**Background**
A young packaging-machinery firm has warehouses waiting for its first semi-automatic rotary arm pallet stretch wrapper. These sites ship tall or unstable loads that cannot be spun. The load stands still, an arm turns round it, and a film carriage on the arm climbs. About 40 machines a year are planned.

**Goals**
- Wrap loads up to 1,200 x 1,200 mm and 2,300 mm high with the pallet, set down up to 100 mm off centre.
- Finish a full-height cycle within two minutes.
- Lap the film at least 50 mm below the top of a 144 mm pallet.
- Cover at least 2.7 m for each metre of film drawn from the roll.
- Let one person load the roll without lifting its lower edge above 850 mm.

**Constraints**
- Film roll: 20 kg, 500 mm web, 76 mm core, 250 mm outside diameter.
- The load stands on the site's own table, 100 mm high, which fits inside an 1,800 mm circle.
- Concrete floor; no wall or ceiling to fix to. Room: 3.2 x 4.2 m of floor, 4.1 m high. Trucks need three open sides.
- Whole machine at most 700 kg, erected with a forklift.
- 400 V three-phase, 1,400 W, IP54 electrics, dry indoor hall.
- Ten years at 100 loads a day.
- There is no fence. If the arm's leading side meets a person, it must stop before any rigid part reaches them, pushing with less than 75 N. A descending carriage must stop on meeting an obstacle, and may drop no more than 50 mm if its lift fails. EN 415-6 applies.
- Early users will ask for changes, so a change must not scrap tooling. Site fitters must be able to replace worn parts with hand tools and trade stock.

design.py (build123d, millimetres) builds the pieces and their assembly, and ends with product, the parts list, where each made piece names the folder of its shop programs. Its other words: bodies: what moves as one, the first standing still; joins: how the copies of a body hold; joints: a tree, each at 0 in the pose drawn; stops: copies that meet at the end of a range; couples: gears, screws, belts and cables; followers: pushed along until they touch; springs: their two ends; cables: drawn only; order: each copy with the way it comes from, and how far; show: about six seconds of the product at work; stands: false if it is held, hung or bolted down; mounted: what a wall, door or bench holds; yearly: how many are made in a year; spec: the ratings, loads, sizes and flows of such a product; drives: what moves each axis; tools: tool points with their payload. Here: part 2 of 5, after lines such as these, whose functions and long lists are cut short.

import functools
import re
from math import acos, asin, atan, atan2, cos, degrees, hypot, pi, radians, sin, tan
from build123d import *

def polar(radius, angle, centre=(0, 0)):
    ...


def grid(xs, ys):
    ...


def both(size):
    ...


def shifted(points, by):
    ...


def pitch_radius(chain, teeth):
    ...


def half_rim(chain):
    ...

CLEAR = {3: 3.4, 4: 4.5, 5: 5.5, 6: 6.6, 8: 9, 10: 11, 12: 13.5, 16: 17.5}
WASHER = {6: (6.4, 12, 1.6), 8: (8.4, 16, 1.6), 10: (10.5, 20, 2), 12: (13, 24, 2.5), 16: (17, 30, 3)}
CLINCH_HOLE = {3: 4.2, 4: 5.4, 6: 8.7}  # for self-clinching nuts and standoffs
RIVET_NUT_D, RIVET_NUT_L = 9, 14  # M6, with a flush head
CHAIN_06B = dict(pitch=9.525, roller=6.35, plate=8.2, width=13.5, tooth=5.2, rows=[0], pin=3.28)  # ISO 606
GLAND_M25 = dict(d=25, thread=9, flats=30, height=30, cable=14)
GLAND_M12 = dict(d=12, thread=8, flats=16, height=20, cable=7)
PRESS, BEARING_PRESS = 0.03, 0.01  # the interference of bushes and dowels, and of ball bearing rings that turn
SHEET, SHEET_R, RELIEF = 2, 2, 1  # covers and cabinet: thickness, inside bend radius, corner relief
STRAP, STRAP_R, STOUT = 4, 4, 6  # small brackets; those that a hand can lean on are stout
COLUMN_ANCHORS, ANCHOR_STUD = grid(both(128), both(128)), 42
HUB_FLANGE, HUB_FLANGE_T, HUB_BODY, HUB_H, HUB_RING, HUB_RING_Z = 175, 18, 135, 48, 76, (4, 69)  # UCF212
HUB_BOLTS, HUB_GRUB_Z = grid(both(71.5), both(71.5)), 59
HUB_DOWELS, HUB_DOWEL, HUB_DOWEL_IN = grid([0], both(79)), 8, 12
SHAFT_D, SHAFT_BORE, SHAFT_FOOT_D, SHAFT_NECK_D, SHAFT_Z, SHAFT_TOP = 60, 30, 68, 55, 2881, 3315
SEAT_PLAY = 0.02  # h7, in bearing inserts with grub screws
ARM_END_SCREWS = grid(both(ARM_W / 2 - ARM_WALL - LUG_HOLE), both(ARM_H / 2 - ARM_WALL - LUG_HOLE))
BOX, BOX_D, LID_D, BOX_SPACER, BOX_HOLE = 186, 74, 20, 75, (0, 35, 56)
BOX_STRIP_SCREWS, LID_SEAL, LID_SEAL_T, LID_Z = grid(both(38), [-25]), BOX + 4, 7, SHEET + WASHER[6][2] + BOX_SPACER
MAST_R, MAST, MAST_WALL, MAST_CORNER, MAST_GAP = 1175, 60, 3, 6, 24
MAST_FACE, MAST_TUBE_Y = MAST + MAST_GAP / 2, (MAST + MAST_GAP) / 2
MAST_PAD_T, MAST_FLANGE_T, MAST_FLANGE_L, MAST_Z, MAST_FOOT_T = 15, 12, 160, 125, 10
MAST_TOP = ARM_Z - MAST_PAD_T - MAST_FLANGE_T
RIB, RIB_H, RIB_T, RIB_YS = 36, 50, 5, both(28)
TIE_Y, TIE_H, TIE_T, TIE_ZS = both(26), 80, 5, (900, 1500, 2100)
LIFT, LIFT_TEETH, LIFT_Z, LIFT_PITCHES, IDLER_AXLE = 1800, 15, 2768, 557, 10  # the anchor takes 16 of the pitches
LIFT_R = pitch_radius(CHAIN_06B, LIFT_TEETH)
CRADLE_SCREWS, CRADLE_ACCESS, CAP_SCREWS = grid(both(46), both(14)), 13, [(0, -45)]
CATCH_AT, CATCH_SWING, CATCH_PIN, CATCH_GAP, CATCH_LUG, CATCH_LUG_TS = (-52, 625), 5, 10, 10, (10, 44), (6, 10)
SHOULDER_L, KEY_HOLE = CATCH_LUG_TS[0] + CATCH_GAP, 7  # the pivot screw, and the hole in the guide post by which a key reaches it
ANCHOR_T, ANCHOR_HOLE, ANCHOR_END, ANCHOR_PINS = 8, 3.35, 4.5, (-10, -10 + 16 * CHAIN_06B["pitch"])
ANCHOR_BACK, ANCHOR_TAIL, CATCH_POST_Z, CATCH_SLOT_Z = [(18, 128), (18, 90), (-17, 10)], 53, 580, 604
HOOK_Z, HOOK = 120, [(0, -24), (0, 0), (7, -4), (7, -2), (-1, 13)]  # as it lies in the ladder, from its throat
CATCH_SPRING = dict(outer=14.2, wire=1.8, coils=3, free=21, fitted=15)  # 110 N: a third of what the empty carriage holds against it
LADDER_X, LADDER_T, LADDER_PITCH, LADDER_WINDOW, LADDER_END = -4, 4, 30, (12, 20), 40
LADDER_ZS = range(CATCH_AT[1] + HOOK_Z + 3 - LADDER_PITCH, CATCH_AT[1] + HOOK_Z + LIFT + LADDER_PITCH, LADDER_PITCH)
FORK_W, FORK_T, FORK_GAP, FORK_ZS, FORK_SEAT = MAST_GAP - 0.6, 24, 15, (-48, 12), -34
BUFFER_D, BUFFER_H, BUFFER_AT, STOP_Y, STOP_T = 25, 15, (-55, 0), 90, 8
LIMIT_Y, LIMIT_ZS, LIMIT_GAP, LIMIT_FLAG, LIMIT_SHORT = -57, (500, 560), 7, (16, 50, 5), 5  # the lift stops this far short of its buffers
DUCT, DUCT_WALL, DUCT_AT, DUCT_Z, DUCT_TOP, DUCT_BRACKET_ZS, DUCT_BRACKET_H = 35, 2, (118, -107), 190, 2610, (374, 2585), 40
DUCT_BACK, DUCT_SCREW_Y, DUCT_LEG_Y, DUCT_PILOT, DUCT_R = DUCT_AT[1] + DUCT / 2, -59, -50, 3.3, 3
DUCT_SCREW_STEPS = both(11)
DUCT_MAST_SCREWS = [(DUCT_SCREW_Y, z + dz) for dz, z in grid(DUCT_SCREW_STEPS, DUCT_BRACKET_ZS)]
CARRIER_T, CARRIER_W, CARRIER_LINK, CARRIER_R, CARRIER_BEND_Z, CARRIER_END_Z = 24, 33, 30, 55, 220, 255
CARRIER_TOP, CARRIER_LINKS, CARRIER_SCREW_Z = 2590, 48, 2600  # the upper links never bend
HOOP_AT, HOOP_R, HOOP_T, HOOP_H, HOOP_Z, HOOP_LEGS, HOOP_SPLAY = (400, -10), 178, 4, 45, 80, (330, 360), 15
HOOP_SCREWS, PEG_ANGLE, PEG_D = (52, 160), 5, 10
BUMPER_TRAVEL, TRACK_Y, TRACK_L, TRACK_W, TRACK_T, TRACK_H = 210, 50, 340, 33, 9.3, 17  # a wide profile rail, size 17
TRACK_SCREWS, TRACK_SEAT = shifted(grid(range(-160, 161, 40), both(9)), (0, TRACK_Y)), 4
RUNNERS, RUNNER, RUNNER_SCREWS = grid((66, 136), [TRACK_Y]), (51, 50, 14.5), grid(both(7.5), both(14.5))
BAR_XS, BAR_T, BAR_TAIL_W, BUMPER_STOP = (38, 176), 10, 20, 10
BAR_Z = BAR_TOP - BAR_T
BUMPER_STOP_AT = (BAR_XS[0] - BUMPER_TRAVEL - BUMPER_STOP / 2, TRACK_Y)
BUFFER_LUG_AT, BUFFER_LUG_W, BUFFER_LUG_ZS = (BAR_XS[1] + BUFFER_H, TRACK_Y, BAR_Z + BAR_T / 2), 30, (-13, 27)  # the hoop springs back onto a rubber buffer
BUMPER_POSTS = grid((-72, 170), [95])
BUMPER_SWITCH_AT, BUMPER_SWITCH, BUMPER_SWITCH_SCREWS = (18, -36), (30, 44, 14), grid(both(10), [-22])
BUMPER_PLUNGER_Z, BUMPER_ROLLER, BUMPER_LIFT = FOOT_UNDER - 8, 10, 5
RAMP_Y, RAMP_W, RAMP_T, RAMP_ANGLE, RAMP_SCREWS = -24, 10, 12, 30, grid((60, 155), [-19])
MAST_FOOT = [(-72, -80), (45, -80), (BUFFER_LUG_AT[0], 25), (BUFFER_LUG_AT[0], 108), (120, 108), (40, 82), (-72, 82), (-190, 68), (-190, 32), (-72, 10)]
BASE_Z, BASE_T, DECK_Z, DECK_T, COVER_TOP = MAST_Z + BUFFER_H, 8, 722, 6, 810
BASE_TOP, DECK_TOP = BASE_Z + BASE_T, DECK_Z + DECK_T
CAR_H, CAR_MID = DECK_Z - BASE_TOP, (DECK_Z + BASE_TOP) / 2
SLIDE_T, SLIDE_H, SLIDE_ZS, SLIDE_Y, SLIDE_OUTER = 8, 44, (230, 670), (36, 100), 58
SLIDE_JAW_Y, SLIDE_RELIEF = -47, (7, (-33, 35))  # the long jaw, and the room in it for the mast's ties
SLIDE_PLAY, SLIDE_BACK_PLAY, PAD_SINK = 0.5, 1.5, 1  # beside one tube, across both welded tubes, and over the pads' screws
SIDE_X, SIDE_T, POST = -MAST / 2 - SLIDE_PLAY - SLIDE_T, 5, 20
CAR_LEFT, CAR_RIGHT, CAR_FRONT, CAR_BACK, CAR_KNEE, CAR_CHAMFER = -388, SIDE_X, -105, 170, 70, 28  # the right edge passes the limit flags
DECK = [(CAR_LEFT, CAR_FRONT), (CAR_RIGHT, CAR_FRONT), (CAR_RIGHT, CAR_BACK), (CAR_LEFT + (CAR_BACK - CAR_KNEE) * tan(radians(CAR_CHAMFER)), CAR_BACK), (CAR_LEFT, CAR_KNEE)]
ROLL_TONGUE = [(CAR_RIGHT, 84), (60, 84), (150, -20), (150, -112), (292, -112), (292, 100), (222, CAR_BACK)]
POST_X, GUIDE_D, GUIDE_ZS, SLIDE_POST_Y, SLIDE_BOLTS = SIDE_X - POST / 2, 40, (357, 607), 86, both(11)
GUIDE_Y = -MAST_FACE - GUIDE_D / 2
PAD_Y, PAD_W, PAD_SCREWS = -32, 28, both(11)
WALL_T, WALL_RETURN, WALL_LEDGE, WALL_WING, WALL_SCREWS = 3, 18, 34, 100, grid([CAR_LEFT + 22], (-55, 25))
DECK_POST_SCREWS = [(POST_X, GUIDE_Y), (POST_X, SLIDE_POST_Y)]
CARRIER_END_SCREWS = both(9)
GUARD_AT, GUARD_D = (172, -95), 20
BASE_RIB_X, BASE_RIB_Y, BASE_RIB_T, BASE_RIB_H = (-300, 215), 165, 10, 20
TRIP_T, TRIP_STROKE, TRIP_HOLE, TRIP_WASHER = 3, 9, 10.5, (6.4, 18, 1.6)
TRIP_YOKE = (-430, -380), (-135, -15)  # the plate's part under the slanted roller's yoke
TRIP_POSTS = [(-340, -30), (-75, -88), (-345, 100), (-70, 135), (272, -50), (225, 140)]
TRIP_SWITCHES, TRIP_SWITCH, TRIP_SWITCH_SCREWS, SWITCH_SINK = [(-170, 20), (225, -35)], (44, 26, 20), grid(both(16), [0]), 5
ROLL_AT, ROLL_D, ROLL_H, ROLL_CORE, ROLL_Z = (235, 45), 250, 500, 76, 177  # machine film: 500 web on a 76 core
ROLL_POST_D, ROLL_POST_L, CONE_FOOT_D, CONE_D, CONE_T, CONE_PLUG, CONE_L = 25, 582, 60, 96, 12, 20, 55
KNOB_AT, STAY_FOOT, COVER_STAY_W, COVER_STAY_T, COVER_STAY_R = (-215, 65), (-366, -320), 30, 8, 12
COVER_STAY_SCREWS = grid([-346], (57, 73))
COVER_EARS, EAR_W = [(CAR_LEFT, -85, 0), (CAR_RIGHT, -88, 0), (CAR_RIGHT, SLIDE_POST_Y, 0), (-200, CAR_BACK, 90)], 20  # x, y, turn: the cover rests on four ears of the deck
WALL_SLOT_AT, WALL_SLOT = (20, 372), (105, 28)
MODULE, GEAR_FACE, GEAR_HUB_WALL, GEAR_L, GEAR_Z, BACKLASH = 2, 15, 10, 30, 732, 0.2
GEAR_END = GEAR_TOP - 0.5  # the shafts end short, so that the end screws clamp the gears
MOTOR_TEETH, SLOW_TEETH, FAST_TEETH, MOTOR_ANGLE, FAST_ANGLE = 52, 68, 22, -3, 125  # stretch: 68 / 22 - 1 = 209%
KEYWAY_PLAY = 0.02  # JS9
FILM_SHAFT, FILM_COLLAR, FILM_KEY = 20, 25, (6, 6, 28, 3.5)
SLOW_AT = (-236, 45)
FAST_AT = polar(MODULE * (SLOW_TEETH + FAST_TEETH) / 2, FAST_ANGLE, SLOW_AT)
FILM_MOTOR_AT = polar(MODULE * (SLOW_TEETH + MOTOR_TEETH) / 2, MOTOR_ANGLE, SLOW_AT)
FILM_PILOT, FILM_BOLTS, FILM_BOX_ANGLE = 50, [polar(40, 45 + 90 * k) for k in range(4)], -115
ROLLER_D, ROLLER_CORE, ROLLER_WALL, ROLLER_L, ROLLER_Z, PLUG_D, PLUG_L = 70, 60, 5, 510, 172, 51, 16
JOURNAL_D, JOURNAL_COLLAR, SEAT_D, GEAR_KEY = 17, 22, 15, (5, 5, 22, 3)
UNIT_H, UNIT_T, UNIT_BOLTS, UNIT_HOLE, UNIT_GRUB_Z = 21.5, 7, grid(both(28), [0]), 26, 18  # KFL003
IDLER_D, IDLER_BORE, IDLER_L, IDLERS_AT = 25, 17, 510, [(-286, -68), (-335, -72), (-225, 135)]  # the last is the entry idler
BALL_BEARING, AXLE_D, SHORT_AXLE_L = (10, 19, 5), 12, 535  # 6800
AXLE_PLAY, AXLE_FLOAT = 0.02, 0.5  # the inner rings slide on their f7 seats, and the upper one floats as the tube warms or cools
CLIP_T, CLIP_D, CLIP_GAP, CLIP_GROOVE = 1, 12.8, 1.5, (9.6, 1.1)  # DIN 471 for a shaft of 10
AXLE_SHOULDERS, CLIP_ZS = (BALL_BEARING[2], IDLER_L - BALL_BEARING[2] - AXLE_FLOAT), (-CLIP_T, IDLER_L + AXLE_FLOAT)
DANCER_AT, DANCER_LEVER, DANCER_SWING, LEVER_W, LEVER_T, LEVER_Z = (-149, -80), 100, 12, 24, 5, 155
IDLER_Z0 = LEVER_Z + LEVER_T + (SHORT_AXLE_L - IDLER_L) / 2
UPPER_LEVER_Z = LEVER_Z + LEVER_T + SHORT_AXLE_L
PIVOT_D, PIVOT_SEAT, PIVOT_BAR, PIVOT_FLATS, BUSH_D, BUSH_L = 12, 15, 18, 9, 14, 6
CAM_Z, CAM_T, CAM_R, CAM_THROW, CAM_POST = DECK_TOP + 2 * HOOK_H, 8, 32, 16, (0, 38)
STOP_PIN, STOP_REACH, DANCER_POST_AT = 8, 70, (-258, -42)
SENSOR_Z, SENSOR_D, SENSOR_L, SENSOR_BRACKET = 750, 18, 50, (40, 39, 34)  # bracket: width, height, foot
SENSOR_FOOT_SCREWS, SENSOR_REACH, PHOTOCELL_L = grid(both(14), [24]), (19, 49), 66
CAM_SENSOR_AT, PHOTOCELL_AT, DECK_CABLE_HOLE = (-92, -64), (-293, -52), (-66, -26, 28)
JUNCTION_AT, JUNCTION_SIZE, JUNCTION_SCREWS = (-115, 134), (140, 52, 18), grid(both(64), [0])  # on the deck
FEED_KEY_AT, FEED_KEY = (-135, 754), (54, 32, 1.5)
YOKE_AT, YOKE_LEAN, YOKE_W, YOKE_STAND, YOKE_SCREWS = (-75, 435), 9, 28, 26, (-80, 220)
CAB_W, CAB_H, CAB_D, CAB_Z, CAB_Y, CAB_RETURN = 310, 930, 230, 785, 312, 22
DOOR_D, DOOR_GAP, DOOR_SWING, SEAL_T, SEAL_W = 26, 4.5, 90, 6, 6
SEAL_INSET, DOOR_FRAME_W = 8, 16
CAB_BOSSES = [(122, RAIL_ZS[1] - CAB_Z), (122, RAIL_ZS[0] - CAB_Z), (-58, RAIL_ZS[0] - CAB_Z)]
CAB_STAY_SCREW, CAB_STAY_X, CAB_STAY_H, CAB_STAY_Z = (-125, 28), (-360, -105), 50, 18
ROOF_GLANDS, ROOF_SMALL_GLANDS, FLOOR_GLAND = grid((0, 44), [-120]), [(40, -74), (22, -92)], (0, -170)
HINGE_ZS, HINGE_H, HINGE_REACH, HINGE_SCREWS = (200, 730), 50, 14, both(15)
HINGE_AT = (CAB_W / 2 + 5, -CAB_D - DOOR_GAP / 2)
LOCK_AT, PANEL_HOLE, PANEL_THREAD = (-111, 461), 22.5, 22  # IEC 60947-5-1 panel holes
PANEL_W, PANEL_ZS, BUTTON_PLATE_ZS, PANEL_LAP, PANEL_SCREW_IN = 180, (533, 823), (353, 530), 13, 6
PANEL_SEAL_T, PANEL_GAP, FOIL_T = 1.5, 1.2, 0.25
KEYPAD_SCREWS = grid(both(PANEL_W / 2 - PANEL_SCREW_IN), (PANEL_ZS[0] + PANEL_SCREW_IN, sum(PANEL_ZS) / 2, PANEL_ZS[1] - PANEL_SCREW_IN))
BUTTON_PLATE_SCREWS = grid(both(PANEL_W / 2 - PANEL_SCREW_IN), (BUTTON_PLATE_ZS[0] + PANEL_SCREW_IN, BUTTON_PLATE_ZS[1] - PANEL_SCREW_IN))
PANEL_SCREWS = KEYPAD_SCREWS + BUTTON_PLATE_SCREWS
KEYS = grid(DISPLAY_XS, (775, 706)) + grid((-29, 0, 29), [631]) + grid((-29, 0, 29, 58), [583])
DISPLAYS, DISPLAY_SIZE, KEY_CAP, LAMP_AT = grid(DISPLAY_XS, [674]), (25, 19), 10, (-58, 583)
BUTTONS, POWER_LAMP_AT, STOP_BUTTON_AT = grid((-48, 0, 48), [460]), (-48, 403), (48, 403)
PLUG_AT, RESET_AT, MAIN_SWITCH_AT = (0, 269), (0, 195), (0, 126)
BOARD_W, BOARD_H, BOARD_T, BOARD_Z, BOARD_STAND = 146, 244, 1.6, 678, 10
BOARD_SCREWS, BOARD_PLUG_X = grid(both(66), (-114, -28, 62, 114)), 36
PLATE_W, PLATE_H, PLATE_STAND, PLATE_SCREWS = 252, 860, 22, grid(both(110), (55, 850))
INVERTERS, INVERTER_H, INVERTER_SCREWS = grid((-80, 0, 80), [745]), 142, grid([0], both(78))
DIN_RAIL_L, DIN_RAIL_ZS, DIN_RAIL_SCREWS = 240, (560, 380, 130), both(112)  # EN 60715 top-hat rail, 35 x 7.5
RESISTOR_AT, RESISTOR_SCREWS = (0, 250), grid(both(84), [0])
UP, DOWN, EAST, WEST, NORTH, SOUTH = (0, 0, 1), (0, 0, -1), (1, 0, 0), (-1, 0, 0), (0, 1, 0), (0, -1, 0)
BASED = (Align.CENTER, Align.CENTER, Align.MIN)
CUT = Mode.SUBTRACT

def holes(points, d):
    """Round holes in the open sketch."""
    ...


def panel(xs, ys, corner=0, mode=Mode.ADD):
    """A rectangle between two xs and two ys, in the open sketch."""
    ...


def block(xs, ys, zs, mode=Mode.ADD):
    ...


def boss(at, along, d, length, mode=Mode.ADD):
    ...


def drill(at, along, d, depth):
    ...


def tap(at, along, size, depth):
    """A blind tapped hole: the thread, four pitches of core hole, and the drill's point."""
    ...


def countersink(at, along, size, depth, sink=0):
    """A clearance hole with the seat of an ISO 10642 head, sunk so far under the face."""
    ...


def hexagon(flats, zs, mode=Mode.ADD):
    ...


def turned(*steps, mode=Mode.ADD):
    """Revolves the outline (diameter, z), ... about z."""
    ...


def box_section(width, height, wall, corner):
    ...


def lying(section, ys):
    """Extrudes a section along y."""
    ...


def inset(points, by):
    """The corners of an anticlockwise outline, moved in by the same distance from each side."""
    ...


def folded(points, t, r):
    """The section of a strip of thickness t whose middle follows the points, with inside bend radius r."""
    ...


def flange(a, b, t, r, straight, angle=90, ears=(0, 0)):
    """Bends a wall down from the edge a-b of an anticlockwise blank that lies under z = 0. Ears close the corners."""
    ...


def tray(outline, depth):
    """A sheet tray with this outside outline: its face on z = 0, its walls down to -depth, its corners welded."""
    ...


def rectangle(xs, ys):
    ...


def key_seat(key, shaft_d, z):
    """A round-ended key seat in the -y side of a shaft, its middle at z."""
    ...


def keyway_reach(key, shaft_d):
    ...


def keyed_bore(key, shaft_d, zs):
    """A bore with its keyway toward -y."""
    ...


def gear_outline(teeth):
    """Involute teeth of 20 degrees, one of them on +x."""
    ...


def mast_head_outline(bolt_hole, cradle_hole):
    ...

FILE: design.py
def make_terminal_box():
    with BuildPart() as part:
        tray(rectangle(both(BOX / 2), both(BOX / 2)), BOX_D)
        with BuildSketch():
            for points, d in ((ARM_END_SCREWS, CLEAR[6]), (BOX_STRIP_SCREWS, CLINCH_HOLE[4]), ([BOX_HOLE[:2]], BOX_HOLE[2])):
                with Locations(*points):
                    Circle(d / 2)
        extrude(amount=-SHEET, mode=CUT)
    return part.part


def make_terminal_lid():
    size = LID_SEAL + 2 * (SHEET + SHEET_R)
    with BuildPart() as part:
        tray(rectangle(both(size / 2), both(size / 2)), LID_D)
        for at in ARM_END_SCREWS:
            drill((*at, 0), DOWN, CLEAR[6], SHEET)
    return part.part


def make_lid_seal():  # the box's rim squeezes it by a third
    with BuildPart() as part:
        with BuildSketch():
            RectangleRounded(LID_SEAL, LID_SEAL, 2)
            RectangleRounded(BOX - 24, BOX - 24, 4, mode=CUT)
        extrude(amount=-LID_SEAL_T)
    return part.part


# ======== Mast ========
def make_rear_mast_tube():
    with BuildPart() as part:
        extrude(box_section(MAST, MAST, MAST_WALL, MAST_CORNER), amount=MAST_TOP - MAST_Z)
    return part.part


def make_front_mast_tube():
    with BuildPart() as part:
        add(make_rear_mast_tube())
        for y, z in DUCT_MAST_SCREWS:
            drill((MAST / 2, y + MAST_TUBE_Y, z - MAST_Z), WEST, RIVET_NUT_D, MAST_WALL)
    return part.part


def make_mast_flange():  # a key reaches the cradle's screws through it, so the lift drive comes out while the mast hangs
    with BuildPart() as part:
        extrude(mast_head_outline(CLEAR[12], CRADLE_ACCESS), amount=MAST_FLANGE_T)
    return part.part


def make_mast_rib():
    with BuildPart() as part:
        with BuildSketch(Plane.XZ):
            Polygon((0, 0), (0, -RIB_H), (8, -RIB_H), (RIB, -8), (RIB, 0), align=None)
        extrude(amount=RIB_T / 2, both=True)
    return part.part


def make_mast_tie():
    with BuildPart() as part:
        with BuildSketch(Plane.YZ):
            panel(TIE_Y, both(TIE_H / 2), 4)
        extrude(amount=TIE_T)
    return part.part


def make_catch_ladder():  # stands in the mast's gap between the chain's runs; it is welded to the rear tube before the front tube is laid on
    with BuildPart() as part:
        with BuildSketch(Plane.YZ):
            panel((0.5 - MAST_GAP / 2, MAST_GAP / 2), (LADDER_ZS[0] - LADDER_END, LADDER_ZS[-1] + LADDER_END))
            with Locations(*grid([0], LADDER_ZS)):
                RectangleRounded(*LADDER_WINDOW, 1, mode=CUT)
        extrude(amount=LADDER_T)
    return part.part


def make_mast_foot():
    with BuildPart() as part:
        with BuildSketch():
            Polygon(MAST_FOOT, align=None)
            fillet(vertices(), 10)
            holes([BUMPER_STOP_AT], BUMPER_STOP - PRESS)
            holes([BUFFER_AT, BUMPER_POSTS[1]], 6)
            holes([(0, 0)], CLEAR[8])
            holes(TRACK_SCREWS + shifted(BUMPER_SWITCH_SCREWS, BUMPER_SWITCH_AT), 4)
        extrude(amount=-MAST_FOOT_T)
    return part.part


def make_top_stop():
    with BuildPart() as part:
        with BuildSketch():
            panel(both(20), (MAST_FACE - STOP_Y, 16))
            fillet(vertices().group_by(Axis.Y)[-1], 10)
            holes([(0, 0)], 6)
        extrude(amount=STOP_T)
    return part.part


def make_buffer_lug():  # hangs from the nose of the mast's foot
    with BuildPart() as part:
        with BuildSketch():
            panel(both(BUFFER_LUG_W / 2), BUFFER_LUG_ZS, 2)
            holes([(0, 0)], 6)
        extrude(amount=-STOP_T)
    return part.part


def make_limit_flag():
    with BuildPart() as part:
        with BuildSketch(Plane.YZ):
            RectangleRounded(*LIMIT_FLAG[:2], 2)
        extrude(amount=-LIMIT_FLAG[2])
    return part.part


def make_idler_fork():  # slides between the mast tubes; the screw under the foot draws it down and tensions the lift chain
    with BuildPart() as part:
        with BuildSketch(Plane.YZ):
            panel(both(FORK_W / 2), FORK_ZS)
            panel(both(FORK_GAP / 2), (FORK_SEAT, 2 * FORK_ZS[1]), 4.5, CUT)
        extrude(amount=FORK_T / 2, both=True)
        drill((0, -FORK_W / 2, 0), NORTH, IDLER_AXLE - PRESS, FORK_W)
        drill((0, 0, FORK_ZS[0]), UP, 8, -FORK_ZS[0])
    return part.part


def make_duct():  # the cable carrier lies against it, and the bumper's lead runs in it
    with BuildPart() as part:
        extrude(box_section(DUCT, DUCT, DUCT_WALL, DUCT_R), amount=DUCT_TOP - DUCT_Z)
        for z in DUCT_BRACKET_ZS:
            drill((0, DUCT / 2, z - DUCT_Z), SOUTH, DUCT_PILOT, DUCT_WALL)
        for y in CARRIER_END_SCREWS:
            drill((-DUCT / 2, y, CARRIER_SCREW_Z - DUCT_Z), EAST, DUCT_PILOT, DUCT_WALL)
    return part.part


def make_duct_bracket():
    x, y = MAST / 2 + STOUT / 2, DUCT_BACK + STOUT / 2
    with BuildPart() as part:
        extrude(folded([(x, DUCT_LEG_Y), (x, y), (DUCT_AT[0] + DUCT / 2, y)], STOUT, STOUT), amount=DUCT_BRACKET_H / 2, both=True)
        for z in DUCT_SCREW_STEPS:
            drill((MAST / 2, DUCT_SCREW_Y, z), EAST, CLEAR[6], STOUT)
        drill((DUCT_AT[0], DUCT_BACK, 0), NORTH, CLEAR[4], STOUT)
    return part.part


def near_leg(x, radius):
    """The point at x on the hoop's slanted leg, on the face that has this radius in the bend."""
    return x, HOOP_AT[1] - radius / cos(radians(HOOP_SPLAY)) + (HOOP_AT[0] - x) * tan(radians(HOOP_SPLAY))


def hoop_screws():
    inward = (*polar(1, 90 - HOOP_SPLAY), 0)
    return [(near_leg(x, HOOP_R), inward) for x in HOOP_SCREWS] + [((x, HOOP_AT[1] + HOOP_R), SOUTH) for x in HOOP_SCREWS]


def hoop_band():
    near, inner = -90 - HOOP_SPLAY, HOOP_R - HOOP_T
    with BuildPart() as part:
        with BuildSketch():
            with BuildLine():
                ends = []
                for r in (HOOP_R, inner):
                    arc = CenterArc((0, 0), r, near, 90 - near)
                    ends.append((PolarLine(arc @ 0, HOOP_LEGS[0], near - 90) @ 1, PolarLine(arc @ 1, HOOP_LEGS[1], 180) @ 1))
                for outside, inside in zip(*ends):
                    Line(outside, inside)
            make_face()
        extrude(amount=HOOP_H)
        for at, way in hoop_screws():
            drill((at[0] - HOOP_AT[0], at[1] - HOOP_AT[1], BAR_Z + BAR_T / 2 - HOOP_Z), way, CLEAR[5], HOOP_T)
    return part.part


def make_bumper_hoop():
    with BuildPart() as part:
        add(hoop_band())
        drill((*polar(HOOP_R + HOOP_T, PEG_ANGLE), HOOP_H / 2), polar(-1, PEG_ANGLE), CLEAR[4], 3 * HOOP_T)
    return part.part


def make_hoop_peg():
    with BuildPart() as part:
        Cylinder(PEG_D / 2, HOOP_H)
        drill((PEG_D, 0, 0), WEST, 4, 2 * PEG_D)
    return part.part


def runner_screws():
    return [p for at in RUNNERS for p in shifted(RUNNER_SCREWS, at)]


def make_bumper_bar():  # ties the hoop's legs to two runner blocks, on which the hoop gives way under the carriage
    inner, (left, right), (post_x, post_y) = HOOP_R - HOOP_T, BAR_XS, BUMPER_POSTS[0]
    with BuildPart() as part:
        with BuildSketch():
            Polygon(near_leg(left, inner), near_leg(right, inner), (right, HOOP_AT[1] + inner), (left, HOOP_AT[1] + inner), align=None)
            panel((post_x - BAR_TAIL_W / 2, right), (post_y - BAR_TAIL_W / 2, post_y + BAR_TAIL_W / 2), 6)
            holes([BUMPER_POSTS[0]], 6)
            holes(runner_screws() + RAMP_SCREWS, CLEAR[4])
        extrude(amount=BAR_T)
        for at, way in hoop_screws():
            tap(Vector(*at, BAR_T / 2) + Vector(way) * HOOP_T, way, 5, 14)
    return part.part


def make_bumper_ramp():  # forces the switch open in the first 4 mm of the hoop's travel, and holds it open to the end
    start, rise = BUMPER_SWITCH_AT[0] + 0.5, BUMPER_LIFT + 1
    end = start + BUMPER_TRAVEL + BUMPER_ROLLER
    with BuildPart() as part:
        with BuildSketch():
            Polygon((start, RAMP_Y + rise), (start + rise / tan(radians(RAMP_ANGLE)), RAMP_Y), (end, RAMP_Y), (end, RAMP_Y + RAMP_W), (start, RAMP_Y + RAMP_W), align=None)
            holes(RAMP_SCREWS, 4)
        extrude(amount=RAMP_T)
    return part.part


# ======== Carriage ========
def roller_unit_bolts():
    return shifted(UNIT_BOLTS, FAST_AT) + shifted(UNIT_BOLTS, SLOW_AT)


def dancer_stops():
    """A pin on each side of the lower lever, at the two ends of its swing."""
    aside = (LEVER_W + STOP_PIN) / 2 + 0.1
    return [polar(side * aside, 90 + swing, polar(STOP_REACH, 180 + swing, DANCER_AT)) for side, swing in ((-1, 0), (1, -DANCER_SWING))]


def sensor_places():
    return [Pos(*CAM_SENSOR_AT) * Rot(0, 0, -90), Pos(*PHOTOCELL_AT)]


def sensor_screws():
    return [tuple((place * Pos(at)).position)[:2] for place in sensor_places() for at in SENSOR_FOOT_SCREWS]


def base_outline():
    with BuildSketch() as sketch:
        Polygon(DECK[:2] + ROLL_TONGUE + DECK[3:], align=None)
        fillet(vertices(), 3)
    return sketch.sketch


def trip_switch_screws():
    return [p for at in TRIP_SWITCHES for p in shifted(TRIP_SWITCH_SCREWS, at)]


def make_carriage_base():
    with BuildPart() as part:
        with BuildSketch():
            add(base_outline())
            holes(roller_unit_bolts(), 6)
            holes([DANCER_AT], BUSH_D - PRESS)
            holes(dancer_stops(), STOP_PIN - PRESS)
            holes(TRIP_POSTS + TRIP_SWITCHES, TRIP_HOLE)
            holes(trip_switch_screws(), 4)
        extrude(amount=BASE_T)
        for at in IDLERS_AT:
            countersink((*at, 0), UP, 5, BASE_T)
        countersink((*ROLL_AT, 0), UP, 10, BASE_T)
    return part.part


def make_trip_plate():  # hangs under the whole base, the roll and the slanted roller's yoke; whatever lifts it by 2 forces a switch open, and the lift stops in 4 more
    with BuildPart() as part:
        with BuildSketch():
            add(base_outline())
            with Locations(ROLL_AT):
                Circle(ROLL_D / 2)
            panel(*TRIP_YOKE, 3)
            holes(TRIP_POSTS, CLINCH_HOLE[6])
            with Locations((CAR_RIGHT, BUFFER_AT[1])):
                SlotCenterToCenter(2 * (CAR_RIGHT - BUFFER_AT[0]), BUFFER_D + 7, mode=CUT)
        extrude(amount=TRIP_T)
    return part.part


def make_base_rib():  # stiffens the neck that carries the roll round the mast
    with BuildPart() as part:
        with BuildSketch():
            panel(BASE_RIB_X, (0, BASE_RIB_H))
            chamfer(vertices().group_by(Axis.Y)[-1], 10)
        extrude(amount=BASE_RIB_T)
    return part.part


def cover_ears(width):
    with BuildSketch() as sketch:
        with Locations(*[Pos(x, y) * Rot(0, 0, turn) for x, y, turn in COVER_EARS]):
            Rectangle(4 * SHEET, width)
    return sketch.sketch


def make_carriage_deck():
    with BuildPart() as part:
        with BuildSketch():
            Polygon(inset(DECK, SHEET + 0.4), align=None)
            fillet(vertices(), 3)
            add(cover_ears(EAR_W) & Polygon(DECK, align=None, mode=Mode.PRIVATE))
            panel((CATCH_AT[0] + ANCHOR_BACK[-1][0] - 3, 0), both(CATCH_GAP / 2 + 1), 2, CUT)  # the anchor passes here on its way down to its pivot
            holes(DECK_POST_SCREWS, CLEAR[8])
            holes(WALL_SCREWS + shifted(FILM_BOLTS, FILM_MOTOR_AT), CLEAR[6])
            holes(IDLERS_AT, CLEAR[5])
            holes([FAST_AT, SLOW_AT], UNIT_HOLE)
            holes([FILM_MOTOR_AT], FILM_PILOT + 0.3)
            holes(roller_unit_bolts() + [DANCER_POST_AT], 6)
            holes([DANCER_AT], BUSH_D - PRESS)
            holes(COVER_STAY_SCREWS, 5)
            holes(sensor_screws() + shifted(JUNCTION_SCREWS, JUNCTION_AT), 4)
            holes([DECK_CABLE_HOLE[:2]], DECK_CABLE_HOLE[2])
        extrude(amount=DECK_T)
    return part.part


def make_carriage_side():
    with BuildPart() as part:
        with BuildSketch(Plane.YZ):
            panel((GUIDE_Y + POST / 2, SLIDE_POST_Y - POST / 2), (0, CAR_H))
            holes([(PAD_Y, z + dz - BASE_TOP) for z in SLIDE_ZS for dz in PAD_SCREWS], 5)
            panel(both(CATCH_GAP / 2), (CATCH_SLOT_Z - BASE_TOP, 2 * CAR_H), 2, CUT)
            holes([(0, CATCH_POST_Z - BASE_TOP)], 6)
            holes([(LIMIT_Y, z - BASE_TOP) for z in LIMIT_ZS], 12)
        extrude(amount=-SIDE_T)
    return part.part


def post():
    with BuildPart() as part:
        Box(POST, POST, CAR_H, align=BASED)
        tap((0, 0, CAR_H), DOWN, 8, 18)
    return part.part


def make_guide_post():
    with BuildPart() as part:
        add(post())
        for z in GUIDE_ZS:
            drill((POST / 2, 0, z - BASE_TOP), WEST, 10, POST)
        for dz in CARRIER_END_SCREWS:
            drill((0, -POST / 2, CARRIER_END_Z + dz - BASE_TOP), NORTH, 4, POST)
        drill((CATCH_AT[0] - POST_X, -POST / 2, CATCH_AT[1] - BASE_TOP), NORTH, KEY_HOLE, POST)
    return part.part


def make_slide_post():
    with BuildPart() as part:
        add(post())
        for dz, z in grid(SLIDE_BOLTS, SLIDE_ZS):
            drill((POST / 2, 0, z + dz - BASE_TOP), WEST, 8, POST)
    return part.part


def yoke_screws():
    return [polar(along, 90 - YOKE_LEAN, YOKE_AT) for along in YOKE_SCREWS]


def make_carriage_wall():
    """Lies face up: x runs toward the pallet, y upward."""
    bend = 2 * WALL_T
    back, front, top = -CAR_KNEE + bend * tan(radians(CAR_CHAMFER / 2)), -CAR_FRONT - 3 - bend, CAR_H - bend
    with BuildPart() as part:
        with BuildSketch():
            panel((back, front), (0, top))
            holes([(-y, z - BASE_TOP) for y, z in yoke_screws()], CLINCH_HOLE[6])
            with Locations((-WALL_SLOT_AT[0], WALL_SLOT_AT[1] - BASE_TOP)):
                SlotOverall(*WALL_SLOT, rotation=90, mode=CUT)
        extrude(amount=-WALL_T)
        flange((front, 0), (front, top), WALL_T, WALL_T, WALL_RETURN - bend)
        flange((front, top), (back, top), WALL_T, WALL_T, WALL_LEDGE - bend)
        flange((back, top), (back, 0), WALL_T, WALL_T, WALL_WING, CAR_CHAMFER)
        for x, y in WALL_SCREWS:
            drill((-y, CAR_H, CAR_LEFT - x), SOUTH, CLINCH_HOLE[6], WALL_T)
    return part.part


def make_guard_rod():
    with BuildPart() as part:
        Cylinder(GUARD_D / 2, CAR_H, align=BASED)
    return part.part


def make_slide_block():  # grips the rear mast tube on three sides; its long jaw and the pad hold the front tube between them
    jaw, (relief, ys) = MAST / 2 + SLIDE_PLAY, SLIDE_RELIEF
    with BuildPart() as part:
        with BuildSketch():
            panel((SIDE_X, SLIDE_OUTER), SLIDE_Y)
            panel((jaw, SLIDE_OUTER), (SLIDE_JAW_Y, SLIDE_Y[0]))
            panel(both(jaw), (0, MAST_FACE + SLIDE_BACK_PLAY), MAST_CORNER + 1, CUT)
            panel((0, jaw + relief), ys, relief, CUT)
        extrude(amount=SLIDE_H / 2, both=True)
        for z in SLIDE_BOLTS:
            drill((SLIDE_OUTER, SLIDE_POST_Y, z), WEST, CLEAR[8], SLIDE_OUTER - SIDE_X)
    return part.part


def make_slide_pad():
    with BuildPart() as part:
        with BuildSketch(Plane.YZ):
            RectangleRounded(PAD_W, SLIDE_H, 3)
        extrude(amount=SLIDE_T)
        for z in PAD_SCREWS:
            countersink((SLIDE_T, 0, z), WEST, 5, SLIDE_T, PAD_SINK)
    return part.part


def make_chain_anchor():
    """Takes the connecting links of both chain ends, and is the fall catch. The carriage's weight holds its tail on the spring's post.
    If the chain goes slack, the spring throws the hook into the ladder, where its undercut draws it home."""
    reach, tail, (low, high) = -LIFT_R - CATCH_AT[0], SIDE_X - SIDE_T - CATCH_SPRING["fitted"] - CATCH_AT[0], ANCHOR_PINS
    front, under, top = reach + ANCHOR_END, low - ANCHOR_END, high + ANCHOR_END
    hook = [tuple((Rot(0, 0, CATCH_SWING) * Pos(at)).position)[:2] for at in shifted(HOOK, (LADDER_X - CATCH_AT[0], HOOK_Z))]
    with BuildPart() as part:
        with BuildSketch(Plane.XZ):
            Polygon((ANCHOR_BACK[-1][0], -ANCHOR_TAIL), (tail, -ANCHOR_TAIL), (tail, under), (front, under), (front, ANCHOR_BACK[1][1]), *hook,
                    (front, top), (reach - ANCHOR_END, top), *ANCHOR_BACK, align=None)
            fillet([vertices().sort_by_distance(at)[0] for at in ((tail, under), (front, under), (front, top), (reach - ANCHOR_END, top))], 3)
            holes([(0, 0)], CATCH_PIN + 0.1)
            holes(grid([reach], ANCHOR_PINS), ANCHOR_HOLE)
        extrude(amount=ANCHOR_T / 2, both=True)
    return part.part


def catch_lug(t, hole):
    with BuildPart() as part:
        with BuildSketch(Plane.XZ):
            panel((-CATCH_LUG[0], SIDE_X - SIDE_T - CATCH_AT[0]), both(CATCH_LUG[1] / 2))
            fillet(vertices().group_by(Axis.X)[0], CATCH_LUG[0])
            holes([(0, 0)], hole)
        extrude(amount=t / 2, both=True)
    return part.part


def make_catch_lug():
    return catch_lug(CATCH_LUG_TS[0], CATCH_PIN + 0.1)


def make_catch_boss():
    return catch_lug(CATCH_LUG_TS[1], 8)


def make_roller_tube():
    bore = ROLLER_CORE - 2 * ROLLER_WALL
    with BuildPart() as part:
        turned((PLUG_D + 1, 0), (ROLLER_CORE, 0), (ROLLER_CORE, ROLLER_L), (PLUG_D + 1, ROLLER_L), (PLUG_D, ROLLER_L - 0.5), (PLUG_D, ROLLER_L - PLUG_L),
               (bore, ROLLER_L - PLUG_L), (bore, PLUG_L), (PLUG_D, PLUG_L), (PLUG_D, 0.5))
    return part.part


def make_roller_sleeve():  # vulcanised on its tube, and turned true
    with BuildPart() as part:
        with BuildSketch():
            Circle(ROLLER_D / 2)
            holes([(0, 0)], ROLLER_CORE)
        extrude(amount=ROLLER_L)
    return part.part


def journal(collar, *end):
    """A plug that is pressed into the roller's tube, and the shoulder that meets the bearing."""
    plug = PLUG_D + 0.09
    turned((0, -PLUG_L), (plug - 1, -PLUG_L), (plug, 1.5 - PLUG_L), (plug, 0), (JOURNAL_COLLAR, 0), (JOURNAL_COLLAR, collar), (JOURNAL_D - SEAT_PLAY, collar), *end)


def make_lower_journal():
    collar = ROLLER_Z - BASE_TOP - UNIT_H
    end = collar + UNIT_H - 2
    with BuildPart() as part:
        journal(collar, (JOURNAL_D - SEAT_PLAY, end - 1), (JOURNAL_D - SEAT_PLAY - 2, end), (0, end))
    return part.part

def make_upper_journal():
    start = ROLLER_Z + ROLLER_L
    seat, end = GEAR_Z - start, GEAR_END - start
    with BuildPart() as part:
        journal(DECK_Z - UNIT_H - 0.5 - start, (JOURNAL_D - SEAT_PLAY, DECK_Z - start), (JOURNAL_D - 0.5, DECK_Z - start + 1), (JOURNAL_D - 0.5, seat),
                (SEAT_D - 0.03, seat), (SEAT_D - 0.03, end - 0.5), (SEAT_D - 1.03, end), (0, end))
        key_seat(GEAR_KEY, SEAT_D, seat + GEAR_L / 2)
        tap((0, 0, end), DOWN, 6, 14)
    return part.part


def gear(teeth, bore=SEAT_D, key=GEAR_KEY):  # runs greased
    with BuildPart() as part:
        Cylinder(bore / 2 + GEAR_HUB_WALL, GEAR_L - GEAR_FACE, align=BASED)
        extrude(Pos(0, 0, GEAR_L - GEAR_FACE) * gear_outline(teeth), amount=GEAR_FACE, dir=UP)
        drill((0, 0, 0), UP, bore, GEAR_L)
        block((0, keyway_reach(key, bore)), both((key[0] + KEYWAY_PLAY) / 2), (0, GEAR_L), CUT)
    return part.part


def make_motor_gear():
    return gear(MOTOR_TEETH, FILM_SHAFT, FILM_KEY)


def make_slow_gear():
    return gear(SLOW_TEETH)


def make_fast_gear():
    return gear(FAST_TEETH)


def make_idler_tube():
    seat, width = BALL_BEARING[1] - BEARING_PRESS, BALL_BEARING[2]
    with BuildPart() as part:
        turned((seat + 0.6, 0), (IDLER_D, 0), (IDLER_D, IDLER_L), (seat + 0.6, IDLER_L), (seat, IDLER_L - 0.3), (seat, IDLER_L - width),
               (IDLER_BORE, IDLER_L - width), (IDLER_BORE, width), (seat, width), (seat, 0.3))
    return part.part


def axle(below, above):
    """An idler's fixed axle. It stands out of the tube by these lengths, and is tapped at both ends. A circlip lies outside each bearing."""
    seat, (lower, upper) = BALL_BEARING[0] - AXLE_PLAY, AXLE_SHOULDERS
    low, high = -below, IDLER_L + above
    with BuildPart() as part:
        turned((0, low), (seat - 1, low), (seat, low + 0.5), (seat, lower), (AXLE_D, lower), (AXLE_D, upper), (seat, upper),
               (seat, high - 0.5), (seat - 1, high), (0, high))
        for z in CLIP_ZS:
            with BuildSketch(Plane.XY.offset(z)):
                Circle(AXLE_D / 2)
                holes([(0, 0)], CLIP_GROOVE[0])
            extrude(amount=CLIP_GROOVE[1], mode=CUT)
        tap((0, 0, low), UP, 5, 13)
        tap((0, 0, high), DOWN, 5, 13)
    return part.part


def make_long_axle():
    return axle(IDLER_Z0 - BASE_TOP, DECK_Z - IDLER_Z0 - IDLER_L)


def make_short_axle():
    return axle(*[(SHORT_AXLE_L - IDLER_L) / 2] * 2)


def make_dancer_lever():
    with BuildPart() as part:
        with BuildSketch():
            with Locations((-DANCER_LEVER / 2, 0)):
                SlotCenterToCenter(DANCER_LEVER, LEVER_W)
            holes([(0, 0)], PIVOT_SEAT + 0.2)
        extrude(amount=LEVER_T)
        countersink((-DANCER_LEVER, 0, 0), UP, 5, LEVER_T)
    return part.part


def make_dancer_shaft():  # both levers are welded to it, so that the roller stays upright; it runs in a bush in the base and one in the deck
    journal_d, end = PIVOT_D - 0.06, CAM_Z + CAM_T - 0.5 - BASE_TOP
    low, high, top = LEVER_Z + LEVER_T - BASE_TOP, UPPER_LEVER_Z - BASE_TOP, CAR_H - 2
    with BuildPart() as part:
        turned((0, 1 - BASE_T), (journal_d - 1, 1 - BASE_T), (journal_d, 1.5 - BASE_T), (journal_d, 1), (PIVOT_SEAT, 1), (PIVOT_SEAT, low), (PIVOT_BAR, low),
               (PIVOT_BAR, high), (PIVOT_SEAT, high), (PIVOT_SEAT, top), (journal_d, top), (journal_d, end - 0.5), (journal_d - 1, end), (0, end))
        for side in both(1):
            block((side * PIVOT_FLATS / 2, side * PIVOT_D), both(PIVOT_D), (CAM_Z - BASE_TOP, end), CUT)
        tap((0, 0, end), DOWN, 5, 12)
    return part.part


def make_dancer_cam():  # an eccentric that closes on the sensor from 6 to 2.7 as the film pulls
    with BuildPart() as part:
        with BuildSketch():
            with Locations((0, CAM_THROW)):
                Circle(CAM_R)
            add(Circle(PIVOT_D / 2 + 0.1, mode=Mode.PRIVATE) & Rectangle(PIVOT_FLATS + 0.2, 2 * PIVOT_D, mode=Mode.PRIVATE), mode=CUT)
            holes([CAM_POST], 6)
        extrude(amount=CAM_T)
    return part.part


def make_sensor_bracket():
    width, height, foot = SENSOR_BRACKET
    with BuildPart() as part:
        extrude(Plane.YZ * folded([(foot, SHEET / 2), (SHEET / 2, SHEET / 2), (SHEET / 2, height)], SHEET, SHEET_R), amount=width / 2, both=True)
        drill((0, 0, SENSOR_Z - DECK_TOP), NORTH, SENSOR_D + 0.4, SHEET)
        for at in SENSOR_FOOT_SCREWS:
            drill((*at, 0), UP, CLEAR[4], SHEET)
    return part.part


def make_roller_yoke():  # holds the slanted roller, round which the film's tail is parked between loads
    x, z = -STOUT / 2, SHORT_AXLE_L / 2 + STOUT / 2
    with BuildPart() as part:
        lying(folded([(-YOKE_STAND - 13, -z), (x, -z), (x, z), (-YOKE_STAND - 13, z)], STOUT, STOUT), both(YOKE_W / 2))
        drill((-YOKE_STAND, 0, -z - STOUT), UP, CLEAR[5], 2 * (z + STOUT))
        for along in YOKE_SCREWS:
            drill((0, 0, along), WEST, CLEAR[6], STOUT)
    return part.part


def make_roll_post():
    with BuildPart() as part:
        turned((0, 0), (ROLL_POST_D, 0), (ROLL_POST_D, ROLL_POST_L - 3), (ROLL_POST_D - 6, ROLL_POST_L), (0, ROLL_POST_L))
        tap((0, 0, 0), UP, 10, 26)
        tap((0, 0, ROLL_POST_L), DOWN, 8, 14)
    return part.part


def make_roll_cone():  # plugs the 76 mm core and turns on the post; its foot is the roll's brake
    bore, foot, plug = ROLL_POST_D + 0.3, BASE_TOP - ROLL_Z, ROLL_CORE - 0.1
    with BuildPart() as part:
        turned((bore, foot), (CONE_FOOT_D, foot), (CONE_FOOT_D, -CONE_T), (CONE_D, -CONE_T), (CONE_D, 0), (plug, 0), (plug, CONE_PLUG), (bore + 4, CONE_L), (bore + 2, CONE_L), (bore, CONE_L - 1))
    return part.part


def make_cover_stay():
    mid = COVER_STAY_T / 2
    top = COVER_TOP - SHEET - DECK_TOP - mid
    with BuildPart() as part:
        line = [(STAY_FOOT[0], mid), (STAY_FOOT[1], mid), (STAY_FOOT[1], top), (KNOB_AT[0] + 15, top)]
        lying(folded(line, COVER_STAY_T, COVER_STAY_R), both(COVER_STAY_W / 2))
        drill((KNOB_AT[0], 0, top - mid), UP, 8, COVER_STAY_T)
        for x, y in COVER_STAY_SCREWS:
            drill((x, y - KNOB_AT[1], 0), UP, CLEAR[5], COVER_STAY_T)
    return part.part


def make_carriage_cover():
    with BuildPart() as part:
        tray(DECK, COVER_TOP - DECK_Z - 1)
        extrude(Pos(0, 0, DECK_TOP - COVER_TOP) * cover_ears(EAR_W + 1), amount=DECK_T, dir=DOWN, mode=CUT)
        drill((*KNOB_AT, 0), DOWN, CLEAR[8], SHEET)
        drill((PHOTOCELL_AT[0], CAR_FRONT, SENSOR_Z - COVER_TOP), NORTH, SENSOR_D, SHEET)
        drill((FEED_KEY_AT[0], CAR_FRONT, FEED_KEY_AT[1] + 8 - COVER_TOP), NORTH, 8, SHEET)
    return part.part


# ======== Cabinet ========
def make_cabinet_shell():
    x, front, back = CAB_W / 2 - SHEET / 2, SHEET / 2 - CAB_D, -SHEET / 2
    lip = CAB_W / 2 - CAB_RETURN
    with BuildPart() as part:
        extrude(folded([(-lip, front), (-x, front), (-x, back), (x, back), (x, front), (lip, front)], SHEET, SHEET_R), amount=CAB_H, dir=UP)
        for points, d in ((CAB_BOSSES + [CAB_STAY_SCREW], CLEAR[8]), (PLATE_SCREWS, CLINCH_HOLE[6])):
            for at_x, at_z in points:
                drill((at_x, 0, at_z), SOUTH, d, SHEET)
        for dz, z in grid(HINGE_SCREWS, HINGE_ZS):
            drill((CAB_W / 2, HINGE_AT[1] + HINGE_REACH, z + dz), WEST, CLINCH_HOLE[4], SHEET)
    return part.part


def cabinet_end(*glands):
    """The roof or floor: it lies inside the shell, with a lip between the shell's returns."""
    edge, lip = SHEET + SHEET_R - CAB_D, CAB_W / 2 - CAB_RETURN - 0.3
    with BuildPart() as part:
        with BuildSketch():
            panel(both(CAB_W / 2 - SHEET), (edge, -SHEET))
            fillet(vertices().group_by(Axis.Y)[-1], SHEET_R + 0.5)
            for points, gland in glands:
                holes(points, gland["d"] + 0.5)
        extrude(amount=-SHEET)
        flange((-lip, edge), (lip, edge), SHEET, SHEET_R, CAB_RETURN - SHEET - SHEET_R)
    return part.part


def make_cabinet_roof():
    return cabinet_end((ROOF_GLANDS, GLAND_M25), (ROOF_SMALL_GLANDS, GLAND_M12))


def make_cabinet_floor():
    return cabinet_end(([FLOOR_GLAND], GLAND_M25))


def panel_windows(mode):
    for low, high in (PANEL_ZS, BUTTON_PLATE_ZS):
        panel(both(PANEL_W / 2 - PANEL_LAP), (low + PANEL_LAP, high - PANEL_LAP), 3, mode)


def make_door():
    with BuildPart() as part:
        tray(rectangle(both(CAB_W / 2), (0, CAB_H)), DOOR_D)
        with BuildSketch():
            panel_windows(Mode.ADD)
            for points, d in (([LOCK_AT, PLUG_AT, RESET_AT, MAIN_SWITCH_AT], PANEL_HOLE), (PANEL_SCREWS, CLINCH_HOLE[3])):
                with Locations(*points):
                    Circle(d / 2)
        extrude(amount=-SHEET, mode=CUT)
        for dz, z in grid(HINGE_SCREWS, HINGE_ZS):
            drill((CAB_W / 2, z + dz, HINGE_REACH - DOOR_D - DOOR_GAP / 2), WEST, CLINCH_HOLE[4], SHEET)
    return part.part


def frame_outline(by, width):
    """A border of this width, so far inside the cabinet's front."""
    with BuildSketch() as sketch:
        RectangleRounded(CAB_W - 2 * by, CAB_H - 2 * by, 2)
        RectangleRounded(CAB_W - 2 * (by + width), CAB_H - 2 * (by + width), 4, mode=CUT)
    return sketch.sketch


def make_door_frame():  # stiffens the door, and is the flat face that meets the seal
    with BuildPart() as part:
        extrude(frame_outline(SHEET, DOOR_FRAME_W), amount=SHEET)
    return part.part


def make_door_seal():  # the door's frame squeezes it by a quarter
    with BuildPart() as part:
        extrude(frame_outline(SEAL_INSET, SEAL_W), amount=SEAL_T)
    return part.part


def make_panel():
    with BuildPart() as part:
        with BuildSketch():
            panel(both(PANEL_W / 2), PANEL_ZS, 3)
            holes(KEYPAD_SCREWS, CLEAR[3])
            holes(shifted(BOARD_SCREWS, (0, BOARD_Z)), CLINCH_HOLE[3])
            holes([LAMP_AT], KEY_CAP + 0.6)
            with Locations(*KEYS):
                RectangleRounded(KEY_CAP + 0.8, KEY_CAP + 0.8, 1, mode=CUT)
            with Locations(*DISPLAYS):
                RectangleRounded(DISPLAY_SIZE[0] + 0.8, DISPLAY_SIZE[1] + 0.8, 0.5, mode=CUT)
        extrude(amount=-SHEET)
    return part.part


def make_button_plate():
    with BuildPart() as part:
        with BuildSketch():
            panel(both(PANEL_W / 2), BUTTON_PLATE_ZS, 3)
            holes(BUTTON_PLATE_SCREWS, CLEAR[3])
            holes(BUTTONS + [POWER_LAMP_AT, STOP_BUTTON_AT], PANEL_HOLE)
        extrude(amount=-SHEET)
    return part.part


def make_panel_foil():  # seals the openings of keys, displays and lamp; the keys are pressed through it
    with BuildPart() as part:
        with BuildSketch():
            RectangleRounded(BOARD_W + 6, BOARD_H + 6, 3)
        extrude(amount=FOIL_T)
    return part.part


def make_panel_seal():  # the panel squeezes it by a fifth
    with BuildPart() as part:
        with BuildSketch():
            panel(both(PANEL_W / 2 + 3), (BUTTON_PLATE_ZS[0] - 3, PANEL_ZS[1] + 3), 4)
            panel_windows(CUT)
            holes(PANEL_SCREWS, CLEAR[3])
        extrude(amount=PANEL_SEAL_T)
    return part.part


def make_panel_board():
    with BuildPart() as part:
        with BuildSketch():
            Rectangle(BOARD_W, BOARD_H)
            holes(BOARD_SCREWS, 3.2)
        extrude(amount=BOARD_T)
    return part.part


def plate_screws():
    return [p for at in INVERTERS for p in shifted(INVERTER_SCREWS, at)] + shifted(RESISTOR_SCREWS, RESISTOR_AT)


def make_mounting_plate():
    with BuildPart() as part:
        with BuildSketch():
            panel(both(PLATE_W / 2), ((CAB_H - PLATE_H) / 2, (CAB_H + PLATE_H) / 2), 4)
            holes(PLATE_SCREWS, CLEAR[6])
            holes(plate_screws() + grid(DIN_RAIL_SCREWS, DIN_RAIL_ZS), CLINCH_HOLE[4])
        extrude(amount=-SHEET)
    return part.part


# ======== Standard parts ========
# Every screw on the boom, arm, mast and carriage goes in with medium threadlocker.
STANDARD = {
    "Anchor washer": "ISO7089 M16", "Anchor nut": "ISO4032 M16", "Boom bolt": "ISO4762 M16x240", "Boom washer": "ISO7089 M16", "Boom nut": "ISO4032 M16",
    "Hub bolt": "ISO4017 M16x35", "Hub washer": "ISO7089 M16", "Hub grub": "ISO4026 M8x8", "Wheel grub": "ISO4026 M8x10", "Pinion grub": "ISO4026 M8x8", "Spigot grub": "ISO4026 M6x8",
    "Hub dowel": "ISO2338 8x30", "Pinion screw": "ISO4017 M12x25", "Hatch screw": "ISO7380 M6x10",
    "Gearbox bolt": "ISO4017 M10x35", "Foot bolt": "ISO4017 M10x30", "Drive washer": "ISO7089 M10", "Take up bolt": "ISO4017 M10x200",
    "Cover screw": "ISO7380 M6x10", "Box washer": "NYLON M6", "Home switch screw": "ISO4762 M4x30", "Flag screw": "ISO4762 M4x8",
    "Arm bolt": "ISO4017 M12x200", "Mast bolt": "ISO4017 M12x25", "Cradle screw": "ISO4762 M6x30", "Lift motor screw": "ISO4762 M6x16", "Lift grub": "ISO4026 M5x6",
    "Idler pin": "ISO2338 10x22", "Tension screw": "ISO4017 M8x35", "Bracket screw": "ISO7380 M6x16", "Duct screw": "TAPPING 4.2x13", "Strand screw": "TAPPING 4.2x9.5",
    "Track screw": "ISO4762 M4x12", "Runner screw": "ISO4762 M4x14", "Ramp screw": "ISO4762 M4x20", "Bumper stop": "ISO2338 10x35", "Peg screw": "ISO7380 M4x12",
    "Trip standoff": "STANDOFF M6x20", "Trip screw": "ISO7380 M6x12", "Trip switch screw": "ISO4762 M4x20",
    "Hoop screw": "ISO7380 M5x16", "Switch screw": "ISO4762 M4x16", "Yoke screw": "ISO7380 M6x16", "Wall nut": "CLINCH M6",
    "Unit screw": "ISO4762 M6x14", "Roller grub": "ISO4026 M4x4", "Deck bolt": "ISO4762 M8x20", "Deck screw": "ISO4762 M6x14", "Film motor screw": "ISO4762 M6x16",
    "Axle screw": "ISO10642 M5x16", "Axle cap screw": "ISO4762 M5x14", "Post screw": "ISO10642 M10x30", "Gear screw": "ISO4762 M6x12",
    "Cam screw": "ISO4762 M5x10", "Stop pin": "ISO2338 8x20", "Stay screw": "ISO4762 M5x14",
    "Slide bolt": "ISO4762 M8x110", "Slide washer": "ISO7089 M8", "Pad screw": "ISO10642 M5x12", "Junction screw": "ISO4762 M4x25",
    "Cabinet screw": "ISO4762 M8x16", "Cabinet washer": "NYLON M8", "Cabinet nut": "ISO4032 M8", "Plate standoff": "STANDOFF M6x22", "Plate screw": "ISO7380 M6x10",
    "Board standoff": "STANDOFF M3x10", "Board screw": "ISO7045 M3x6", "Panel screw": "ISO7380 M3x8", "Panel nut": "CLINCH M3", "Lock screw": "ISO7380 M6x10", "Earth nut": "ISO4032 M4",
    **dict.fromkeys(("Terminal screw", "Carrier screw", "Sensor screw", "Device screw", "Hinge screw"), "ISO7380 M4x8"),
    **dict.fromkeys(("Terminal nut", "Device nut", "Hinge nut"), "CLINCH M4")}


@functools.cache
def standard(name):
    kind = STANDARD[name].split()[0]
    d, length = ([float(n) for n in re.findall(r"[\d.]+", STANDARD[name].split()[1])] + [0])[:2]
    shank = [(0, -length), (d - 1, -length), (d, 0.5 - length)]
    flats = {4: 7, 6: 10, 8: 13, 10: 16, 12: 18, 16: 24}.get(d)
    with BuildPart() as part:
        if kind == "ISO4762":
            head = {4: 7, 5: 8.5}.get(d, flats)
            turned(*shank, (d, 0), (head, 0), (head, 0.9 * d), (head - 0.2 * d, d), (0, d))
            hexagon(0.8 * d, (0.5 * d, d), CUT)
        elif kind in ("ISO7380", "ISO7045", "TAPPING"):
            head, high = {"ISO7045": (5.6, 2.4), "TAPPING": (1.9 * d, 0.83 * d)}.get(kind) or {3: (5.7, 1.65), 4: (7.6, 2.2), 5: (9.5, 2.75), 6: (10.5, 3.3)}[d]
            turned(*shank, (d, 0), (head, 0), (head, 0.15 * high), (0.84 * head, 0.55 * high), (0.8 * d, high), (0, high))
            hexagon(0.62 * d, (0.35 * high, high), CUT)
        elif kind == "ISO10642":
            turned(*shank, (d, -0.62 * d), (2.24 * d, 0), (0, 0))
            hexagon(0.62 * d, (-0.35 * d, 0), CUT)
        elif kind == "ISO4017":
            turned(*shank, (d, 0), (0, 0))
            hexagon(flats, (0, {8: 5.3, 10: 6.4, 12: 7.5, 16: 10}[d]))
        elif kind == "ISO4026":
            turned(*shank, (d, 0), (0, 0))
            hexagon(d / 2, (-0.4 * d, 0), CUT)
        elif kind == "ISO4032":
            hexagon(flats, (0, {4: 3.2, 8: 6.8, 16: 14.8}[d]))
            drill((0, 0, 0), UP, d, d)
        elif kind in ("ISO7089", "NYLON"):
            boss((0, 0, 0), UP, *WASHER[d][1:])
            drill((0, 0, 0), UP, WASHER[d][0], d)
        elif kind == "ISO2338":
            turned((0, 0), (d - 1.2, 0), (d, 0.6), (d, length - 0.6), (d - 1.2, length), (0, length))
        elif kind == "CLINCH":
            body, high = {3: (6.3, 1.5), 4: (7.9, 2), 6: (11, 4)}[d]
            turned((d, -0.9), (CLINCH_HOLE[d], -0.9), (CLINCH_HOLE[d], 0), (body, 0), (body, high), (d, high))
        elif kind == "STANDOFF":
            boss((0, 0, 0), UP, CLINCH_HOLE[d], length)
            drill((0, 0, 0), UP, d, length)
    return part.part


# ======== Bought units ========
def sleeve(bore, d, zs):
    with BuildPart() as part:
        turned((bore, zs[0]), (d, zs[0]), (d, zs[1]), (bore, zs[1]))
    return part.part


def washer(bore, d, t):
    return sleeve(bore, d, (0, t))


def hex_nut(d, flats, height):
    with BuildPart() as part:
        hexagon(flats, (0, height))
        drill((0, 0, 0), UP, d, height)
    return part.part


def make_rivet_nut():
    return sleeve(6, RIVET_NUT_D, (0, RIVET_NUT_L))


def make_floor_anchor():
    with BuildPart() as part:
        turned((0, 0), (16, 0), (16, ANCHOR_STUD - 2), (12, ANCHOR_STUD), (0, ANCHOR_STUD))
    return part.part


def gland(size):
    with BuildPart() as part:
        d, flats, height = size["d"], size["flats"], size["height"]
        turned((0, -size["thread"]), (d, -size["thread"]), (d, 0.35 * height), (flats - 1, 0.35 * height), (flats - 1, 0.85 * height), (0.7 * flats, height), (0, height))
        hexagon(flats, (0, 0.2 * height))
        drill((0, 0, height), DOWN, size["cable"] + 0.2, 2 * height)
    return part.part


def make_hub_bearing():
    with BuildPart() as part:
        with BuildSketch():
            RectangleRounded(HUB_FLANGE, HUB_FLANGE, 16)
            holes(HUB_BOLTS, 19)
            holes(HUB_DOWELS, HUB_DOWEL + 0.02)
        extrude(amount=HUB_FLANGE_T)
        turned((0, 0), (HUB_BODY + 8, 0), (HUB_BODY + 8, HUB_FLANGE_T), (HUB_BODY, HUB_H - 6), (HUB_BODY - 12, HUB_H), (0, HUB_H))
        turned((0, 0), (100, 0), (100, 17), (110.1, 17), (110.1, 41), (100, 41), (100, HUB_H), (0, HUB_H), mode=CUT)
    return part.part


def make_hub_insert():
    low, high = HUB_RING_Z
    with BuildPart() as part:
        turned((SHAFT_D, low), (HUB_RING, low), (HUB_RING, 17.1), (110, 17.1), (110, 40.9), (HUB_RING, 40.9), (HUB_RING, high), (SHAFT_D, high))
        drill((0, 0, HUB_GRUB_Z), SOUTH, 8, HUB_RING)
    return part.part


def make_locknut():  # KM12, DIN 981
    with BuildPart() as part:
        with BuildSketch():
            Circle(80 / 2)
            holes([(0, 0)], SHAFT_D)
            with PolarLocations(80 / 2, 4):
                Rectangle(6, 7, mode=CUT)
        extrude(amount=11)
    return part.part


def key_body(key, shaft_d, z):
    width, height, length, depth = key
    with BuildSketch(Plane.XZ.offset(shaft_d / 2 - depth)) as sketch:
        with Locations((0, z)):
            SlotOverall(length, width, rotation=90)
    extrude(sketch.sketch, amount=height)


def parallel_key(key, shaft_d):
    with BuildPart() as part:
        key_body(key, shaft_d, 0)
    return part.part


def sprocket_tip(chain, teeth):
    return pitch_radius(chain, teeth) + 0.3 * chain["roller"]


def sprocket_plate(chain, teeth):
    seat, radius = chain["roller"] / 2, pitch_radius(chain, teeth)
    with BuildSketch() as sketch:
        Circle(sprocket_tip(chain, teeth))
        with PolarLocations(radius, teeth):
            Circle(seat, mode=CUT)
            Polygon(polar(seat, -115), polar(1.75 * seat, -60), polar(1.75 * seat, 60), polar(seat, 115), align=None, mode=CUT)
    for z in chain["rows"]:
        extrude(Pos(0, 0, z) * sketch.sketch, amount=chain["tooth"] / 2, both=True)


def sprocket(chain, teeth, hub, length, bore, key, grub):
    """Bought with its bore, keyway and grub screw hole finished."""
    zs = (-half_rim(chain), length - half_rim(chain))
    with BuildPart() as part:
        sprocket_plate(chain, teeth)
        boss((0, 0, zs[0]), UP, hub, length)
        keyed_bore(key, bore + 0.03, zs)
        drill((0, 0, grub[1]), SOUTH, grub[0], hub)
    return part.part


def make_idler_sprocket():
    with BuildPart() as part:
        sprocket_plate(CHAIN_06B, LIFT_TEETH)
        turned((0, -5), (32, -5), (32, 5), (0, 5))
        turned((0, -5), (16.1, -5), (16.1, -3), (22.1, -3), (22.1, 3), (16.1, 3), (16.1, 5), (0, 5), mode=CUT)
    return part.part


def make_idler_hub():
    half = FORK_GAP / 2 - 0.1
    with BuildPart() as part:
        turned((IDLER_AXLE, -half), (16, -half), (16, -2.9), (22, -2.9), (22, 2.9), (16, 2.9), (16, half), (IDLER_AXLE, half))
    return part.part
